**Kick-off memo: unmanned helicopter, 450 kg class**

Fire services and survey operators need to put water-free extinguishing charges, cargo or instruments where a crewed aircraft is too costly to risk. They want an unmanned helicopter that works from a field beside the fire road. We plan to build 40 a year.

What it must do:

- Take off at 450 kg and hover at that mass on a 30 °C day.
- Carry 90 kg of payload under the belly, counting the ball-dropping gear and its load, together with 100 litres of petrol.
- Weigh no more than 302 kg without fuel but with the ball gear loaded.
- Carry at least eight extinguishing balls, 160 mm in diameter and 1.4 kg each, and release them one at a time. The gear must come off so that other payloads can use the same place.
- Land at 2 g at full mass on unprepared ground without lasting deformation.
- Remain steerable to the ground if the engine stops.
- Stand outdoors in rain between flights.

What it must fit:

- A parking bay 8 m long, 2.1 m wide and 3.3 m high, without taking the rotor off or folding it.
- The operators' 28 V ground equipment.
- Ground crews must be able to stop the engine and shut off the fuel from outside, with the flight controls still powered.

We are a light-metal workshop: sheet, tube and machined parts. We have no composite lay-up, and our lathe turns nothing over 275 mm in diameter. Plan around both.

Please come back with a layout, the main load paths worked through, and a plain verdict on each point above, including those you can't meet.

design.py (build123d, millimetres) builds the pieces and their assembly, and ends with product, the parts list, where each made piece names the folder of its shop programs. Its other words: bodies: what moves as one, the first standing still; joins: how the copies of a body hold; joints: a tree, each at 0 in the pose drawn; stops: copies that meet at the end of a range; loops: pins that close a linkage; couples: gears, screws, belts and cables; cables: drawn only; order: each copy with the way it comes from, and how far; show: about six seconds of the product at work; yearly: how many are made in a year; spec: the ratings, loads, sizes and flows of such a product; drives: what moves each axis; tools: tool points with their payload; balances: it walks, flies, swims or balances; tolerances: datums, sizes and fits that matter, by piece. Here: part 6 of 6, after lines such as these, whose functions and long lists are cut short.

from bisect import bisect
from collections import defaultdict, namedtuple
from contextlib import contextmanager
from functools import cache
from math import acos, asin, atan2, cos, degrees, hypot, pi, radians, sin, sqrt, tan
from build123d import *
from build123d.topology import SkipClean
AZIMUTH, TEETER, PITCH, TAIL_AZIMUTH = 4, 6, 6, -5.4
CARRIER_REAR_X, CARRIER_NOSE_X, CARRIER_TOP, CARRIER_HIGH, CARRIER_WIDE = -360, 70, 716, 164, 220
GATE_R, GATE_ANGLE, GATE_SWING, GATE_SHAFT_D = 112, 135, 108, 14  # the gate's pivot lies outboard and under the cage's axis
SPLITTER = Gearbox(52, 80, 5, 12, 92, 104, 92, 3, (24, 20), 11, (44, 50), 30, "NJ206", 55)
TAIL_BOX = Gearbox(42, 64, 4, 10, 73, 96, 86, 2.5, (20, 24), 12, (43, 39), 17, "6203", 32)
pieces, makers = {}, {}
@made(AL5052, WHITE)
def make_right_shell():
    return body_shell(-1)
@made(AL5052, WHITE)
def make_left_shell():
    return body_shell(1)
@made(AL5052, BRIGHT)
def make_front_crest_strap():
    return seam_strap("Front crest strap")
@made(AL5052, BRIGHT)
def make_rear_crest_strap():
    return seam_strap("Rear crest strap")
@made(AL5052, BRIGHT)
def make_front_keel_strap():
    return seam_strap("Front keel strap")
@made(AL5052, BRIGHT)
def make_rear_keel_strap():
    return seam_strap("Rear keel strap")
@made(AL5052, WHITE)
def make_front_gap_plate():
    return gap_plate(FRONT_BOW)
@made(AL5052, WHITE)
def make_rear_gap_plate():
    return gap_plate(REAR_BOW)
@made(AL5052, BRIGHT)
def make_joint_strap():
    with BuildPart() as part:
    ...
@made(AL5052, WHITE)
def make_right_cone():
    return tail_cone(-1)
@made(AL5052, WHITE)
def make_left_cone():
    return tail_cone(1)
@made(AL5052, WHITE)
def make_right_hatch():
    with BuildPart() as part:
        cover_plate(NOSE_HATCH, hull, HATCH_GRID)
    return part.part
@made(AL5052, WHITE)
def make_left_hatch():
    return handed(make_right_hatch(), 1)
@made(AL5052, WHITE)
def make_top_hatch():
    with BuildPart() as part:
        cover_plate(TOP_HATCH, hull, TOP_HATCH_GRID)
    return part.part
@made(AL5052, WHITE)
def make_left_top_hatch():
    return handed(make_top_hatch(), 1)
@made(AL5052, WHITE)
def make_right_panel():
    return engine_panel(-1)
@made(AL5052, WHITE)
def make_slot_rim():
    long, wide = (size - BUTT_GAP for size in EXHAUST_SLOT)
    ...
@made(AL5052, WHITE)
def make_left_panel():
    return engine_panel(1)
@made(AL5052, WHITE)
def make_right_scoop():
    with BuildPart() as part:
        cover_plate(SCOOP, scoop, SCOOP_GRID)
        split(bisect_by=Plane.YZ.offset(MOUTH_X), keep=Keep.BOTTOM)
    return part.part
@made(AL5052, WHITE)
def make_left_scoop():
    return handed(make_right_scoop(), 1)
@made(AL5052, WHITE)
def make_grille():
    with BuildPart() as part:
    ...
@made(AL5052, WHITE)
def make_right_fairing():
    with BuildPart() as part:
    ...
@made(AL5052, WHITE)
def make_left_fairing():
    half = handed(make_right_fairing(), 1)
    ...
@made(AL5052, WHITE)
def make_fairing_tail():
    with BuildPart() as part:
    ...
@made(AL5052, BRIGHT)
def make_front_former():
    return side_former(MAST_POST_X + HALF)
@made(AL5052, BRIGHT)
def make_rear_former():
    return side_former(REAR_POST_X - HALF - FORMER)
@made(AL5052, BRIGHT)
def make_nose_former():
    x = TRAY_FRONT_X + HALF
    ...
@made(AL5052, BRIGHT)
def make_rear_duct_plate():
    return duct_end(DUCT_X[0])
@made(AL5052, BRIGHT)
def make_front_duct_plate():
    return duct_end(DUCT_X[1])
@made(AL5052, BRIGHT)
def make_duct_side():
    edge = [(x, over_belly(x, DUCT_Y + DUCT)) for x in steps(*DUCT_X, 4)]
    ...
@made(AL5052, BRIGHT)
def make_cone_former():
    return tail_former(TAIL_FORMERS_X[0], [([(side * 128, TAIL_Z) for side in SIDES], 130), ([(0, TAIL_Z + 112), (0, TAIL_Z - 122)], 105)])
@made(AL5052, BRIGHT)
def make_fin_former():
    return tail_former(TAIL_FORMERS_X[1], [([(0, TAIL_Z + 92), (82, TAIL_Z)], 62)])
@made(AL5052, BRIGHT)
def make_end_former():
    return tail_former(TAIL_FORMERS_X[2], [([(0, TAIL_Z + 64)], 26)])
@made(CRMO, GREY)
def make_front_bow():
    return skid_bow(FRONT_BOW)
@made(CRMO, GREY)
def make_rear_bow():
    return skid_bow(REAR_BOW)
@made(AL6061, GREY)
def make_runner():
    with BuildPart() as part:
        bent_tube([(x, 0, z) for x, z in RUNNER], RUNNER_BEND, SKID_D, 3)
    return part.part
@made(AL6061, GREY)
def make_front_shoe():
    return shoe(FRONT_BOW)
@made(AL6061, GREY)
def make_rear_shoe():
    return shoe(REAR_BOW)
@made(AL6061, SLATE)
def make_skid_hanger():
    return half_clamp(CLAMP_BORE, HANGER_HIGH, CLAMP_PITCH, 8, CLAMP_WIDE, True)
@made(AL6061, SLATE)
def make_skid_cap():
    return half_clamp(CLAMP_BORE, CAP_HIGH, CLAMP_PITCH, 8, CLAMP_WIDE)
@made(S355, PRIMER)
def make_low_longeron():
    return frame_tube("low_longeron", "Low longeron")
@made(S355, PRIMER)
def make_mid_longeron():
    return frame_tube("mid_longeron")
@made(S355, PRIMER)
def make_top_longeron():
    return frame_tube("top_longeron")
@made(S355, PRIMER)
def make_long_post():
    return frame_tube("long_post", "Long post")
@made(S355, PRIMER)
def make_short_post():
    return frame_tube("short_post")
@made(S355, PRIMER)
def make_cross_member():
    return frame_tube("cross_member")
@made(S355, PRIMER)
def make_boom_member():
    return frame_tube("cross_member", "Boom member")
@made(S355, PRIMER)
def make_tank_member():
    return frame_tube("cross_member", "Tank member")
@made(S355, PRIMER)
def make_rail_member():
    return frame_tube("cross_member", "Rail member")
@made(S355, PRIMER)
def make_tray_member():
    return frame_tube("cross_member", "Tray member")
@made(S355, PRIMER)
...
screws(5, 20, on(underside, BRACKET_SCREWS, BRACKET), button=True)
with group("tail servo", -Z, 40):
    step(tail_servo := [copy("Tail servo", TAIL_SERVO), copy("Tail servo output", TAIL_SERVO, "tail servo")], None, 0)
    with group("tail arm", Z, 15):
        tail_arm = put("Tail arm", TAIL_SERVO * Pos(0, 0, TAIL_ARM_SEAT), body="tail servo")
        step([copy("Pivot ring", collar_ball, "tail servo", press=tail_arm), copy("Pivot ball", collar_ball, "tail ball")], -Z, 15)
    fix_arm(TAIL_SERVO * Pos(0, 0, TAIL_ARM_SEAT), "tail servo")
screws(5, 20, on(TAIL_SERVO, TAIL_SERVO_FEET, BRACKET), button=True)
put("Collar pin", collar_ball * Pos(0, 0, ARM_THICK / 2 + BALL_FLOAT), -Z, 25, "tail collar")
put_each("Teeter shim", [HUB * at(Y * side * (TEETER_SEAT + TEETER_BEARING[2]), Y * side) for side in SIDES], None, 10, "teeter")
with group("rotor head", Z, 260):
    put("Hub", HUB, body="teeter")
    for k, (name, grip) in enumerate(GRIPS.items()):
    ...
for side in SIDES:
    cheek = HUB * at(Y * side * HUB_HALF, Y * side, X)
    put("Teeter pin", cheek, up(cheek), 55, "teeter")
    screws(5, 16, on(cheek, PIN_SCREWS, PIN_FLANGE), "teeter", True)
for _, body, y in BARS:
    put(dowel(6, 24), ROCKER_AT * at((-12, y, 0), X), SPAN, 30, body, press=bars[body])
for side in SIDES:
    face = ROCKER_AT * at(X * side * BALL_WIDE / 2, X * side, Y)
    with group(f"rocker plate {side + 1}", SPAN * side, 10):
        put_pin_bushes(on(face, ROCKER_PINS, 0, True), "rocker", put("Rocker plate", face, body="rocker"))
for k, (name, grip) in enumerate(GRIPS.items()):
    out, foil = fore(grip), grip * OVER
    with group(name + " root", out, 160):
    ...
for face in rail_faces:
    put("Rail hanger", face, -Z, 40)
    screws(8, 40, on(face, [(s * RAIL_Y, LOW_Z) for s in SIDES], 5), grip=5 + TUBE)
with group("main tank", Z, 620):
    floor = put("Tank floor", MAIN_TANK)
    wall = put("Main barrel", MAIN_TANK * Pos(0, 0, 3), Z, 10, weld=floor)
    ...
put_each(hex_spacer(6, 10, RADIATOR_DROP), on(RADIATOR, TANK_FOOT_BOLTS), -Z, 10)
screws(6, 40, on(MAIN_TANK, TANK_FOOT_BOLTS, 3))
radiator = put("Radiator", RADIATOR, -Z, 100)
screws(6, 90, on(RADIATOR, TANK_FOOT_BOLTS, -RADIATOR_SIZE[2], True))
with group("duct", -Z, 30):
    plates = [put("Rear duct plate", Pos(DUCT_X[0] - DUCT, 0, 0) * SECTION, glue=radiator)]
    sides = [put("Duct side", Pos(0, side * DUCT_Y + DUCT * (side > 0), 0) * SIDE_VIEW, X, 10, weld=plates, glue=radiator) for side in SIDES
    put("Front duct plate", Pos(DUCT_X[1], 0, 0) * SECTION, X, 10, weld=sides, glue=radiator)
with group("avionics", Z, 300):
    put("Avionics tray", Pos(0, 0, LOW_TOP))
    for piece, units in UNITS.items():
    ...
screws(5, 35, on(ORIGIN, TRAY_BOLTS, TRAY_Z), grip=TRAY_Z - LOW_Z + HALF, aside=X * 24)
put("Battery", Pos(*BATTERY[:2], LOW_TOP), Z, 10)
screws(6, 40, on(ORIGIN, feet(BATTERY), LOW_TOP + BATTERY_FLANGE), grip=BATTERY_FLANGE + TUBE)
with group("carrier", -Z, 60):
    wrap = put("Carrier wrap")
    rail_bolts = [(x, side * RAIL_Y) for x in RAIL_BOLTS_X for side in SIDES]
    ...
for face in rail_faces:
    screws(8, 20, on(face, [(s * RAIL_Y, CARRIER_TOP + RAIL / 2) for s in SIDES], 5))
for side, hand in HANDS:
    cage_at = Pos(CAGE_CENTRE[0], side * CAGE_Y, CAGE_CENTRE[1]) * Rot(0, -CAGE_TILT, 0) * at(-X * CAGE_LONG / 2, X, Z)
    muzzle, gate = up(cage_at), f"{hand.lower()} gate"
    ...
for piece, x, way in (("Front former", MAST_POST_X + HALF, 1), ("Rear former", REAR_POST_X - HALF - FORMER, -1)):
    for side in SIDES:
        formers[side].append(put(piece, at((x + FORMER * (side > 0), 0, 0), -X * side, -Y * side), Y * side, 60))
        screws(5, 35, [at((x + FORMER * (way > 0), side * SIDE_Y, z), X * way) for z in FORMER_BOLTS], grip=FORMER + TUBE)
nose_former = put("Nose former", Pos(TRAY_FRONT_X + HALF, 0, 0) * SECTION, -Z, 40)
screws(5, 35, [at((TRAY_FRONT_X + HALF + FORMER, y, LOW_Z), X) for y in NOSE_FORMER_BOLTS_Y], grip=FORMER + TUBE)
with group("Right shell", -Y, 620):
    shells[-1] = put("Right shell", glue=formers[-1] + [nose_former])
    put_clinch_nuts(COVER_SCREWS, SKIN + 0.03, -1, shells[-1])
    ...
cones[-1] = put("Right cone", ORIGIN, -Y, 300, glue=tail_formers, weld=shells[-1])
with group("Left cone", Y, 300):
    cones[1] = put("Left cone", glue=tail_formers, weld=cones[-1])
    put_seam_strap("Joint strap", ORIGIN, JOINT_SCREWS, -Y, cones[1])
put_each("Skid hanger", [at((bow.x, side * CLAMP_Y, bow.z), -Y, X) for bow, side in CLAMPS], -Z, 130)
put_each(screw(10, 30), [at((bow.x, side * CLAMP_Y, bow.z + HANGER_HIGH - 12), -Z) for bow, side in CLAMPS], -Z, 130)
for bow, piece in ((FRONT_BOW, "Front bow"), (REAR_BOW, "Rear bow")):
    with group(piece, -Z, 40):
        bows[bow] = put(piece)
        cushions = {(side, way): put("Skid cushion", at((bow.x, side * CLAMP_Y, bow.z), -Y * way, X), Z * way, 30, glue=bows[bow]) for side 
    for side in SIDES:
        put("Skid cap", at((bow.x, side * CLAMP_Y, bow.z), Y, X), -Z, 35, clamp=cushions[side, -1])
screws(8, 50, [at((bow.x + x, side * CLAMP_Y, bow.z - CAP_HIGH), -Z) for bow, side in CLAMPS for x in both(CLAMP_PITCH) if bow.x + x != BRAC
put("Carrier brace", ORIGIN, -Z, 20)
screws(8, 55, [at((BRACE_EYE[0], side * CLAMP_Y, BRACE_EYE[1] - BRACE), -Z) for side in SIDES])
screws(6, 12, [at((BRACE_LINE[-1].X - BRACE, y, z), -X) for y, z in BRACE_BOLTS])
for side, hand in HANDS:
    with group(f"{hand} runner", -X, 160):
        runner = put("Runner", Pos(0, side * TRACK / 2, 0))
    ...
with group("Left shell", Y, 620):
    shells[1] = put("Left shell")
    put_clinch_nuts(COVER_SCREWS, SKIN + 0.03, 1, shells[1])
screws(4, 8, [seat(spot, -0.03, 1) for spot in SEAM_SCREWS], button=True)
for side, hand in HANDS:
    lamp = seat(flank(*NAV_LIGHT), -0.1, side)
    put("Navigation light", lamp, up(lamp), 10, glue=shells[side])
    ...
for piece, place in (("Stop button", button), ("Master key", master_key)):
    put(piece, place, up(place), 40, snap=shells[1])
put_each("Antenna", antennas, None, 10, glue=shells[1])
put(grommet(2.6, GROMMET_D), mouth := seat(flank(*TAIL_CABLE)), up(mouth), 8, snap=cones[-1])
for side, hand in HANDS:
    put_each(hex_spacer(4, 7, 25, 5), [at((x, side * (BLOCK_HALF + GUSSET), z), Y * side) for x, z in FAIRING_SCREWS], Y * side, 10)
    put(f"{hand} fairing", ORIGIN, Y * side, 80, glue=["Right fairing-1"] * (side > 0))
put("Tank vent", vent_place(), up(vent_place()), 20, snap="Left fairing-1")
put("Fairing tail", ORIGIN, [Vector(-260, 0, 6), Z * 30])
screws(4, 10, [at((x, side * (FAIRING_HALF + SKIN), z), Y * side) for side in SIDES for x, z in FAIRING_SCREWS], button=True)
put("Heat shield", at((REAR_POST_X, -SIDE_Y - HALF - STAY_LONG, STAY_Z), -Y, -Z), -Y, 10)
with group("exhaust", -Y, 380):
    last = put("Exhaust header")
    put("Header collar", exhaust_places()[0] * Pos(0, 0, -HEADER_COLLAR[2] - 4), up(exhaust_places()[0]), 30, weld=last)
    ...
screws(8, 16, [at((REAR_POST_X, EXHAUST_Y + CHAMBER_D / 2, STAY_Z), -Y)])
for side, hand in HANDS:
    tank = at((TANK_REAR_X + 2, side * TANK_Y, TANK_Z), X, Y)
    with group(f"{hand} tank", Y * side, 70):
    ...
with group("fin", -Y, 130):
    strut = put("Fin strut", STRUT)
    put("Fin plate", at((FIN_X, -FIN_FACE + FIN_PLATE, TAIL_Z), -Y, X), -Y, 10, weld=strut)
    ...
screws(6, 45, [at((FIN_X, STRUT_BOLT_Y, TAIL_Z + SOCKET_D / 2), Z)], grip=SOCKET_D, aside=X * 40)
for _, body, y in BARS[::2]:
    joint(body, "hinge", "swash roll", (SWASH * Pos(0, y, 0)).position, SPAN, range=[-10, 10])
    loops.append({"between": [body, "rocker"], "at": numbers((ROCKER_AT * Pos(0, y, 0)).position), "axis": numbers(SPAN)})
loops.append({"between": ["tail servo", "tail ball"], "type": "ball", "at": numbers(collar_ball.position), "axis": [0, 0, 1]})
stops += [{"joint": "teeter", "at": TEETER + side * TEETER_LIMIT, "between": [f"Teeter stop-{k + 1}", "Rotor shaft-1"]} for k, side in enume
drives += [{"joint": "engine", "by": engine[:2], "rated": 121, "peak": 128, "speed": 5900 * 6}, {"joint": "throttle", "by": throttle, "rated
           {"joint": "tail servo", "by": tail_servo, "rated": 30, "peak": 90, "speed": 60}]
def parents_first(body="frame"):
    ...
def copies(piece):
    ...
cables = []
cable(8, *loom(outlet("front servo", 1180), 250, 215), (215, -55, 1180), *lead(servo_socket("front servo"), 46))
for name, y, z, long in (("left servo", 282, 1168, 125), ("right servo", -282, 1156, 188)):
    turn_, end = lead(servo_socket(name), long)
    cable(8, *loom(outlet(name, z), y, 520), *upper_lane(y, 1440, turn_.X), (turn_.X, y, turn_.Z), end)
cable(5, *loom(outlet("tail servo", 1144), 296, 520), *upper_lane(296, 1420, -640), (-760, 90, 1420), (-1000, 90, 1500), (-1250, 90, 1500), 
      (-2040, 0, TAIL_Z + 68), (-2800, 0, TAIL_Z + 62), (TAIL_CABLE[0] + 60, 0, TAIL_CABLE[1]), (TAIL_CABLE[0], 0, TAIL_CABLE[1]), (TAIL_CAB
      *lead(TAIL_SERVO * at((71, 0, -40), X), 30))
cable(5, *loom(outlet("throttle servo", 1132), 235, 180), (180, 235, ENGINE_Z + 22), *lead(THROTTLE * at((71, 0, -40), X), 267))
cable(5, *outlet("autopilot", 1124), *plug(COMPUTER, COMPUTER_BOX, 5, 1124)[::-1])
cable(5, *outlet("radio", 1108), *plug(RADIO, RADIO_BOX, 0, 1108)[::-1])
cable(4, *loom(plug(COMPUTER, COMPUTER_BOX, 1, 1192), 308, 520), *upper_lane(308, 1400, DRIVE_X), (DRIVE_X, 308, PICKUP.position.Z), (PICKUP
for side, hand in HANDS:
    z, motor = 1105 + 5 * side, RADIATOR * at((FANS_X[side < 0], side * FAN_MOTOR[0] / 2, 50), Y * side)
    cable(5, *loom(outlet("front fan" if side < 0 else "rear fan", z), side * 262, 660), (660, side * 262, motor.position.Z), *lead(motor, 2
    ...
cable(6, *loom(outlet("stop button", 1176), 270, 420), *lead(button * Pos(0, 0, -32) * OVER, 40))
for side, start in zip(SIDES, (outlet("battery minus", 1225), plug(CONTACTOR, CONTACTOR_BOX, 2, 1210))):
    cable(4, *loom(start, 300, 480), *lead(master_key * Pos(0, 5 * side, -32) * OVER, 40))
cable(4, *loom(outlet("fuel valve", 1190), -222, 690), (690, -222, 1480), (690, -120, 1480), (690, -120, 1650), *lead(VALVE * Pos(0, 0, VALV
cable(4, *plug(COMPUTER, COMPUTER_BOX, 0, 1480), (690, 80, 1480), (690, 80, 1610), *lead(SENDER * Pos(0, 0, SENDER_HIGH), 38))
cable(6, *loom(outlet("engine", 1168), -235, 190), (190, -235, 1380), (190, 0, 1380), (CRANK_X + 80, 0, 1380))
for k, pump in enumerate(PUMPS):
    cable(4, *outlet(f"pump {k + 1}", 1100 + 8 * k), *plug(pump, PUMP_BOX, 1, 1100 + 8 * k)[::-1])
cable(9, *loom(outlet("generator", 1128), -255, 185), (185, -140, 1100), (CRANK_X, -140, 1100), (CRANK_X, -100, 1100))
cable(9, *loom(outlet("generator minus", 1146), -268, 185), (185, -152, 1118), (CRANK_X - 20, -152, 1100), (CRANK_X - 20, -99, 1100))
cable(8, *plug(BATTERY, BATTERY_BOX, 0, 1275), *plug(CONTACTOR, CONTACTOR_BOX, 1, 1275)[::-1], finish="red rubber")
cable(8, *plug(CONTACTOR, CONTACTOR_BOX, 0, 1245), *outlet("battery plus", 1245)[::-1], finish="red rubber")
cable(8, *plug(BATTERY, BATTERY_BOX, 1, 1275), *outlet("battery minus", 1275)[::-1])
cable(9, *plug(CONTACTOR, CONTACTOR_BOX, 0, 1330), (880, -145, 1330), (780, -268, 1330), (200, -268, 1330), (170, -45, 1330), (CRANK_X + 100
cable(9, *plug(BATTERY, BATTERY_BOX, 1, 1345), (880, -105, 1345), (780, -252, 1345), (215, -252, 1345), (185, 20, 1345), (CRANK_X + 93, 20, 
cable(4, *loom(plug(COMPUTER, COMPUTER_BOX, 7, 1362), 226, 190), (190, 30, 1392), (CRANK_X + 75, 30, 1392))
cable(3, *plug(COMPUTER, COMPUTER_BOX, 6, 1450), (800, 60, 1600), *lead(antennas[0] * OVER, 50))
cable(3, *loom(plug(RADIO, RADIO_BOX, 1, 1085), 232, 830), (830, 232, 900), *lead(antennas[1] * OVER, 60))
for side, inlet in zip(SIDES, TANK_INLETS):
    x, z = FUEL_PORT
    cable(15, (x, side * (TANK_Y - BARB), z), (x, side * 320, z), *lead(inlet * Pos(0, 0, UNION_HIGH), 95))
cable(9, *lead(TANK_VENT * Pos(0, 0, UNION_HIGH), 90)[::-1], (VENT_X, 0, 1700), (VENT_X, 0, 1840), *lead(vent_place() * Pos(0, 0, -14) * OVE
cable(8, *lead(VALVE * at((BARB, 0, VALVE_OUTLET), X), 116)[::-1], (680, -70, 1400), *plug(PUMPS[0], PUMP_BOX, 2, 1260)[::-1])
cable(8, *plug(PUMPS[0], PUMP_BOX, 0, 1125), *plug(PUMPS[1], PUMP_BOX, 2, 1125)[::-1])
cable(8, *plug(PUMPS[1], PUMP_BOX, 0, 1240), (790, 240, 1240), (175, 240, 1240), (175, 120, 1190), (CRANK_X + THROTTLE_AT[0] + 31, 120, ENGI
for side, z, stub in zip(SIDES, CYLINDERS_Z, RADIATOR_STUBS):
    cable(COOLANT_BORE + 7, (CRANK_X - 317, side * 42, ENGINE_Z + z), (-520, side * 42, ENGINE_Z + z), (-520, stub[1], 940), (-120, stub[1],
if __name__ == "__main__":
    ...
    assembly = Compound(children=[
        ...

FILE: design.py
        *copies("Cap screw M5x16"),  # Cap screw M5x16
        *copies("Link post"),  # Link post
        *copies("Link rod M6x130"),  # Link rod M6x130
        *copies("Cap screw M6x30"),  # Cap screw M6x30
        *copies("Cap screw M8x20"),  # Cap screw M8x20
        *copies("Steady block"),  # Steady block
        *copies("Engine plate"),  # Engine plate
        *copies("Small servo"),  # Small servo
        *copies("Small servo output"),  # Small servo output
        *copies("Cap screw M4x18"),  # Cap screw M4x18
        *copies("Engine"),  # Engine
        *copies("Crankshaft"),  # Crankshaft
        *copies("Throttle spindle"),  # Throttle spindle
        *copies("Hexagon bolt M10x30"),  # Hexagon bolt M10x30
        *copies("Key 8x28"),  # Key 8x28
        *copies("Clutch"),  # Clutch
        *copies("Cap screw M10x40"),  # Cap screw M10x40
        *copies("Engine pulley"),  # Engine pulley
        *copies("Primary belt"),  # Primary belt
        *copies("Pulley journal"),  # Pulley journal
        *copies("Cap screw M6x70"),  # Cap screw M6x70
        *copies("Bearing 6306 inner ring"),  # Bearing 6306 inner ring
        *copies("Bearing 6306 outer ring"),  # Bearing 6306 outer ring
        *copies("Engine mount"),  # Engine mount
        *copies("Cap screw M10x80"),  # Cap screw M10x80
        *copies("Lock nut M10"),  # Lock nut M10
        *copies("Splitter case"),  # Splitter case
        *copies("Splitter shaft"),  # Splitter shaft
        *copies("Bearing NJ206 inner ring"),  # Bearing NJ206 inner ring
        *copies("Bearing NJ206 outer ring"),  # Bearing NJ206 outer ring
        *copies("Bevel gear m3 z24"),  # Bevel gear m3 z24
        *copies("Dowel 5x40"),  # Dowel 5x40
        *copies("Gear spacer"),  # Gear spacer
        *copies("Splitter cover"),  # Splitter cover
        *copies("Lip seal 45x55"),  # Lip seal 45x55
        *copies("Lip seal 30x55"),  # Lip seal 30x55
        *copies("Splitter neck"),  # Splitter neck
        *copies("Bearing 6203 inner ring"),  # Bearing 6203 inner ring
        *copies("Bearing 6203 outer ring"),  # Bearing 6203 outer ring
        *copies("Side shaft"),  # Side shaft
        *copies("Bevel gear m3 z20"),  # Bevel gear m3 z20
        *copies("Dowel 5x28"),  # Dowel 5x28
        *copies("Lip seal 22x40"),  # Lip seal 22x40
        *copies("Key 5x28"),  # Key 5x28
        *copies("Oil plug"),  # Oil plug
        *copies("Speed pickup"),  # Speed pickup
        *copies("Key 8x36"),  # Key 8x36
        *copies("Key 12x45"),  # Key 12x45
        *copies("Cap screw M6x16"),  # Cap screw M6x16
        *copies("Primary pulley"),  # Primary pulley
        *copies("Key 10x40"),  # Key 10x40
        *copies("Freewheel"),  # Freewheel
        *copies("End washer"),  # End washer
        *copies("Cap screw M10x20"),  # Cap screw M10x20
        *copies("Drive coupling"),  # Drive coupling
        *copies("Drive shaft"),  # Drive shaft
        *copies("Rain collar"),  # Rain collar
        *copies("Set screw"),  # Set screw
        *copies("Pinion shaft"),  # Pinion shaft
        *copies("Key 10x63"),  # Key 10x63
        *copies("Belt pinion"),  # Belt pinion
        *copies("Pinion collar"),  # Pinion collar
        *copies("Bearing 5007 inner ring"),  # Bearing 5007 inner ring
        *copies("Bearing 5007 outer ring"),  # Bearing 5007 outer ring
        *copies("Pinion block"),  # Pinion block
        *copies("Pinion spacer"),  # Pinion spacer
        *copies("Shaft nut KM7"),  # Shaft nut KM7
        *copies("Main belt"),  # Main belt
        *copies("Hexagon bolt M10x60"),  # Hexagon bolt M10x60
        *copies("Thin nut M10"),  # Thin nut M10
        *copies("Pinion flange"),  # Pinion flange
        *copies("Button screw M8x16"),  # Button screw M8x16
        *copies("Tail coupling"),  # Tail coupling
        *copies("Cap screw M4x16"),  # Cap screw M4x16
        *copies("Boom saddle"),  # Boom saddle
        *copies("Cap screw M6x40"),  # Cap screw M6x40
        *copies("Boom"),  # Boom
        *copies("Cone former"),  # Cone former
        *copies("Fin former"),  # Fin former
        *copies("End former"),  # End former
        *copies("Strut socket"),  # Strut socket
        *copies("Boom cap"),  # Boom cap
        *copies("Cap screw M6x60"),  # Cap screw M6x60
        *copies("Tail case"),  # Tail case
        *copies("Tail output"),  # Tail output
        *copies("Bevel gear m2.5 z20"),  # Bevel gear m2.5 z20
        *copies("Tail cover"),  # Tail cover
        *copies("Cap screw M4x14"),  # Cap screw M4x14
        *copies("Lip seal 17x32"),  # Lip seal 17x32
        *copies("Sealing cap"),  # Sealing cap
        *copies("Tail neck"),  # Tail neck
        *copies("Bevel gear m2.5 z24"),  # Bevel gear m2.5 z24
        *copies("Tail shaft"),  # Tail shaft
        *copies("Fitted bolt M5x44"),  # Fitted bolt M5x44
        *copies("Lock nut M5"),  # Lock nut M5
        *copies("Bearing sleeve"),  # Bearing sleeve
        *copies("Bearing 6806 inner ring"),  # Bearing 6806 inner ring
        *copies("Bearing 6806 outer ring"),  # Bearing 6806 outer ring
        *copies("Shaft hanger"),  # Shaft hanger
        *copies("Hanger ring"),  # Hanger ring
        *copies("Button screw M6x12"),  # Button screw M6x12
        *copies("Key 5x56"),  # Key 5x56
        *copies("Pitch slider"),  # Pitch slider
        *copies("Pitch collar"),  # Pitch collar
        *copies("Bearing 3006 inner ring"),  # Bearing 3006 inner ring
        *copies("Bearing 3006 outer ring"),  # Bearing 3006 outer ring
        *copies("Collar circlip"),  # Collar circlip
        *copies("Slider spacer"),  # Slider spacer
        *copies("Crosshead"),  # Crosshead
        *copies("Shaft nut KM6"),  # Shaft nut KM6
        *copies("Tail hub"),  # Tail hub
        *copies("Bush 8x12"),  # Bush 8x12
        *copies("Tail barrel"),  # Tail barrel
        *copies("Flanged bush 20x10"),  # Flanged bush 20x10
        *copies("Bush 20x10"),  # Bush 20x10
        *copies("Thrust 20 shaft washer"),  # Thrust 20 shaft washer
        *copies("Thrust 20 housing washer"),  # Thrust 20 housing washer
        *copies("Shaft nut GUK3"),  # Shaft nut GUK3
        *copies("Grip cap 36"),  # Grip cap 36
        *copies("Tail teeter pin"),  # Tail teeter pin
        *copies("Lock nut M6"),  # Lock nut M6
        *copies("Link rod M4x25"),  # Link rod M4x25
        *copies("Thin nut M4"),  # Thin nut M4
        *copies("Rod end M4 eye"),  # Rod end M4 eye
        *copies("Rod end M4 ball"),  # Rod end M4 ball
        *copies("Cap screw M4x20"),  # Cap screw M4x20
        *copies("Tail blade"),  # Tail blade
        *copies("Tail blade cap"),  # Tail blade cap
        *copies("Tail strap"),  # Tail strap
        *copies("Fitted bolt M6x48"),  # Fitted bolt M6x48
        *copies("Servo bracket"),  # Servo bracket
        *copies("Button screw M5x20"),  # Button screw M5x20
        *copies("Tail servo"),  # Tail servo
        *copies("Tail servo output"),  # Tail servo output
        *copies("Tail arm"),  # Tail arm
        *copies("Pivot ring"),  # Pivot ring
        *copies("Pivot ball"),  # Pivot ball
        *copies("Collar pin"),  # Collar pin
        *copies("Teeter shim"),  # Teeter shim
        *copies("Hub"),  # Hub
        *copies("Teeter stop"),  # Teeter stop
        *copies("Stop washer"),  # Stop washer
        *copies("Button screw M6x20"),  # Button screw M6x20
        *copies("Grip barrel"),  # Grip barrel
        *copies("Needle bearing"),  # Needle bearing
        *copies("Thrust 50 shaft washer"),  # Thrust 50 shaft washer
        *copies("Thrust 50 housing washer"),  # Thrust 50 housing washer
        *copies("Spindle"),  # Spindle
        *copies("Grip washer"),  # Grip washer
        *copies("Spindle nut"),  # Spindle nut
        *copies("Grip cap 80"),  # Grip cap 80
        *copies("Teeter pin"),  # Teeter pin
        *copies("Button screw M5x16"),  # Button screw M5x16
        *copies("Dowel 6x24"),  # Dowel 6x24
        *copies("Rocker plate"),  # Rocker plate
        *copies("Main blade"),  # Main blade
        *copies("Blade core"),  # Blade core
        *copies("Blade skin"),  # Blade skin
        *copies("Upper doubler"),  # Upper doubler
        *copies("Lower doubler"),  # Lower doubler
        *copies("Root cap"),  # Root cap
        *copies("Nose weight"),  # Nose weight
        *copies("Blade cap"),  # Blade cap
        *copies("Blade strap"),  # Blade strap
        *copies("Fitted bolt M10x82"),  # Fitted bolt M10x82
        *copies("Pitch horn"),  # Pitch horn
        *copies("Fitted bolt M10x102"),  # Fitted bolt M10x102
        *copies("Fitted bolt M10x114"),  # Fitted bolt M10x114
        *copies("Link rod M6x115"),  # Link rod M6x115
        *copies("Fitted bolt M6x28.2"),  # Fitted bolt M6x28.2
        *copies("Rail hanger"),  # Rail hanger
        *copies("Cap screw M8x40"),  # Cap screw M8x40
        *copies("Tank floor"),  # Tank floor
        *copies("Main barrel"),  # Main barrel
        *copies("Hose union"),  # Hose union
        *copies("Tank lid"),  # Tank lid
        *copies("Tank boss"),  # Tank boss
        *copies("Vent union"),  # Vent union
        *copies("Dip tube"),  # Dip tube
        *copies("Fuel valve"),  # Fuel valve
        *copies("Level sender"),  # Level sender
        *copies("Spacer M6x85"),  # Spacer M6x85
        *copies("Radiator"),  # Radiator
        *copies("Cap screw M6x90"),  # Cap screw M6x90
        *copies("Rear duct plate"),  # Rear duct plate
        *copies("Duct side"),  # Duct side
        *copies("Front duct plate"),  # Front duct plate
        *copies("Avionics tray"),  # Avionics tray
        *copies("Radio"),  # Radio
        *copies("Cap screw M4x12"),  # Cap screw M4x12
        *copies("Contactor"),  # Contactor
        *copies("Fuel pump"),  # Fuel pump
        *copies("Isolator M4"),  # Isolator M4
        *copies("Cap screw M4x8"),  # Cap screw M4x8
        *copies("Autopilot"),  # Autopilot
        *copies("Isolator M3"),  # Isolator M3
        *copies("Cap screw M3x8"),  # Cap screw M3x8
        *copies("Power board"),  # Power board
        *copies("Cap screw M3x6"),  # Cap screw M3x6
        *copies("Cap screw M5x35"),  # Cap screw M5x35
        *copies("Battery"),  # Battery
        *copies("Carrier wrap"),  # Carrier wrap
        *copies("Clinch nut M6"),  # Clinch nut M6
        *copies("Carrier cheek"),  # Carrier cheek
        *copies("Carrier arm"),  # Carrier arm
        *copies("Arm gusset"),  # Arm gusset
        *copies("Carrier rib"),  # Carrier rib
        *copies("Carrier back"),  # Carrier back
        *copies("Payload rail"),  # Payload rail
        *copies("Cage"),  # Cage
        *copies("Cage lid"),  # Cage lid
        *copies("Lid pin"),  # Lid pin
        *copies("Cage ring"),  # Cage ring
        *copies("Cage hanger"),  # Cage hanger
        *copies("Gate bracket"),  # Gate bracket
        *copies("Flanged bush 14x5"),  # Flanged bush 14x5
        *copies("Ball stop"),  # Ball stop
        *copies("Fire ball"),  # Fire ball
        *copies("Gate shaft"),  # Gate shaft
        *copies("Cage gate"),  # Cage gate
        *copies("Gate clip"),  # Gate clip
        *copies("Front former"),  # Front former
        *copies("Rear former"),  # Rear former
        *copies("Nose former"),  # Nose former
        *copies("Right shell"),  # Right shell
        *copies("Clinch nut M4"),  # Clinch nut M4
        *copies("Front crest strap"),  # Front crest strap
        *copies("Rear crest strap"),  # Rear crest strap
        *copies("Front keel strap"),  # Front keel strap
        *copies("Rear keel strap"),  # Rear keel strap
        *copies("Front gap plate"),  # Front gap plate
        *copies("Rear gap plate"),  # Rear gap plate
        *copies("Right cone"),  # Right cone
        *copies("Left cone"),  # Left cone
        *copies("Joint strap"),  # Joint strap
        *copies("Skid hanger"),  # Skid hanger
        *copies("Cap screw M10x30"),  # Cap screw M10x30
        *copies("Front bow"),  # Front bow
        *copies("Skid cushion"),  # Skid cushion
        *copies("Skid cap"),  # Skid cap
        *copies("Rear bow"),  # Rear bow
        *copies("Cap screw M8x50"),  # Cap screw M8x50
        *copies("Carrier brace"),  # Carrier brace
        *copies("Cap screw M8x55"),  # Cap screw M8x55
        *copies("Cap screw M6x12"),  # Cap screw M6x12
        *copies("Runner"),  # Runner
        *copies("Front shoe"),  # Front shoe
        *copies("Rear shoe"),  # Rear shoe
        *copies("Runner plug"),  # Runner plug
        *copies("Cap screw M8x60"),  # Cap screw M8x60
        *copies("Left shell"),  # Left shell
        *copies("Navigation light"),  # Navigation light
        *copies("Right scoop"),  # Right scoop
        *copies("Grille"),  # Grille
        *copies("Right hatch"),  # Right hatch
        *copies("Right panel"),  # Right panel
        *copies("Slot rim"),  # Slot rim
        *copies("Top hatch"),  # Top hatch
        *copies("Grommet 1.8"),  # Grommet 1.8
        *copies("Grommet 1.5"),  # Grommet 1.5
        *copies("Left scoop"),  # Left scoop
        *copies("Left hatch"),  # Left hatch
        *copies("Left panel"),  # Left panel
        *copies("Left top hatch"),  # Left top hatch
        *copies("Stop button"),  # Stop button
        *copies("Master key"),  # Master key
        *copies("Antenna"),  # Antenna
        *copies("Grommet 2.6"),  # Grommet 2.6
        *copies("Spacer M4x25"),  # Spacer M4x25
        *copies("Right fairing"),  # Right fairing
        *copies("Left fairing"),  # Left fairing
        *copies("Tank vent"),  # Tank vent
        *copies("Fairing tail"),  # Fairing tail
        *copies("Button screw M4x10"),  # Button screw M4x10
        *copies("Heat shield"),  # Heat shield
        *copies("Exhaust header"),  # Exhaust header
        *copies("Header collar"),  # Header collar
        *copies("Header clamp"),  # Header clamp
        *copies("Diffuser cone"),  # Diffuser cone
        *copies("First segment"),  # First segment
        *copies("Bend segment"),  # Bend segment
        *copies("Exhaust belly"),  # Exhaust belly
        *copies("Exhaust band"),  # Exhaust band
        *copies("Last segment"),  # Last segment
        *copies("Baffle cone"),  # Baffle cone
        *copies("Stinger"),  # Stinger
        *copies("Outlet flare"),  # Outlet flare
        *copies("Cap screw M8x16"),  # Cap screw M8x16
        *copies("Tank barrel"),  # Tank barrel
        *copies("Tank end"),  # Tank end
        *copies("Tank band"),  # Tank band
        *copies("Cradle plate"),  # Cradle plate
        *copies("Filler"),  # Filler
        *copies("Fuel cock"),  # Fuel cock
        *copies("Fin strut"),  # Fin strut
        *copies("Fin plate"),  # Fin plate
        *copies("Fin"),  # Fin
        *copies("Fin cap"),  # Fin cap
        *copies("Cap screw M6x45"),  # Cap screw M6x45
    ])

product = {
    "name": "Unmanned helicopter, 450 kg class",
    "yearly": 40,
    "pieces": {piece: pieces[piece] for piece in places if places[piece]},
    "bodies": dict(bodies),
    "joins": joins,
    "joints": parents_first(),
    "loops": loops,
    "stops": stops,
    "couples": [{"follows": "drive shaft", "drive": "engine", "between": ["Primary pulley-1", "Engine pulley-1"], "belt": "Primary belt-1"},
                {"follows": "rotor", "drive": "drive shaft", "between": ["Main pulley-1", "Belt pinion-1"], "belt": "Main belt-1"},
                {"follows": "tail shaft", "drive": "drive shaft", "ratio": -SPLITTER.teeth[0] / SPLITTER.teeth[1], "between": [split_pinion, split_wheel]},
                {"follows": "tail rotor", "drive": "tail shaft", "ratio": -TAIL_BOX.teeth[1] / TAIL_BOX.teeth[0], "between": [tail_wheel, tail_pinion]}],
    "drives": drives,
    "tools": [{"on": "Payload rail-1", "at": [-100, 0, CARRIER_TOP], "payload_kg": 90}],
    "balances": True,
    "tolerances": {"together": [["Main pulley", "Rotor shaft"], ["Pulley rim", "Main pulley"], ["Upper doubler", "Main blade"], ["Lower doubler", "Main blade"]]},
    "cables": cables,
    "order": order,
    "show": [{"move": {"throttle": 60, "engine": -960}, "seconds": 1.5},
             {"move": {"engine": -2880, **{name: 14 for name in SERVOS}, "tail servo": 9}, "seconds": 1.5, "steady": True},
             {"move": {"engine": -5280, "front servo": -14, "left servo": 7, "right servo": 7, "teeter": TEETER, "tail servo": -9}, "seconds": 1.5, "steady": True},
             {"move": {"engine": -7680, "front servo": 0, "left servo": 12, "right servo": -12, "tail servo": 0}, "seconds": 1.5, "steady": True},
             {"move": {"engine": -10080, "left servo": 0, "right servo": 0, "right gate": GATE_SWING, "left gate": GATE_SWING}, "seconds": 1.5, "steady": True},
             {"move": {"engine": -12480, "right gate": 0, "left gate": 0}, "seconds": 1.5, "steady": True}],
    # 450 kg at take-off less 170 kg of fuel and payload, plus an estimated 22 kg for the carrier and its balls
    "spec": {"grams": 302000, "volts": 28},
}
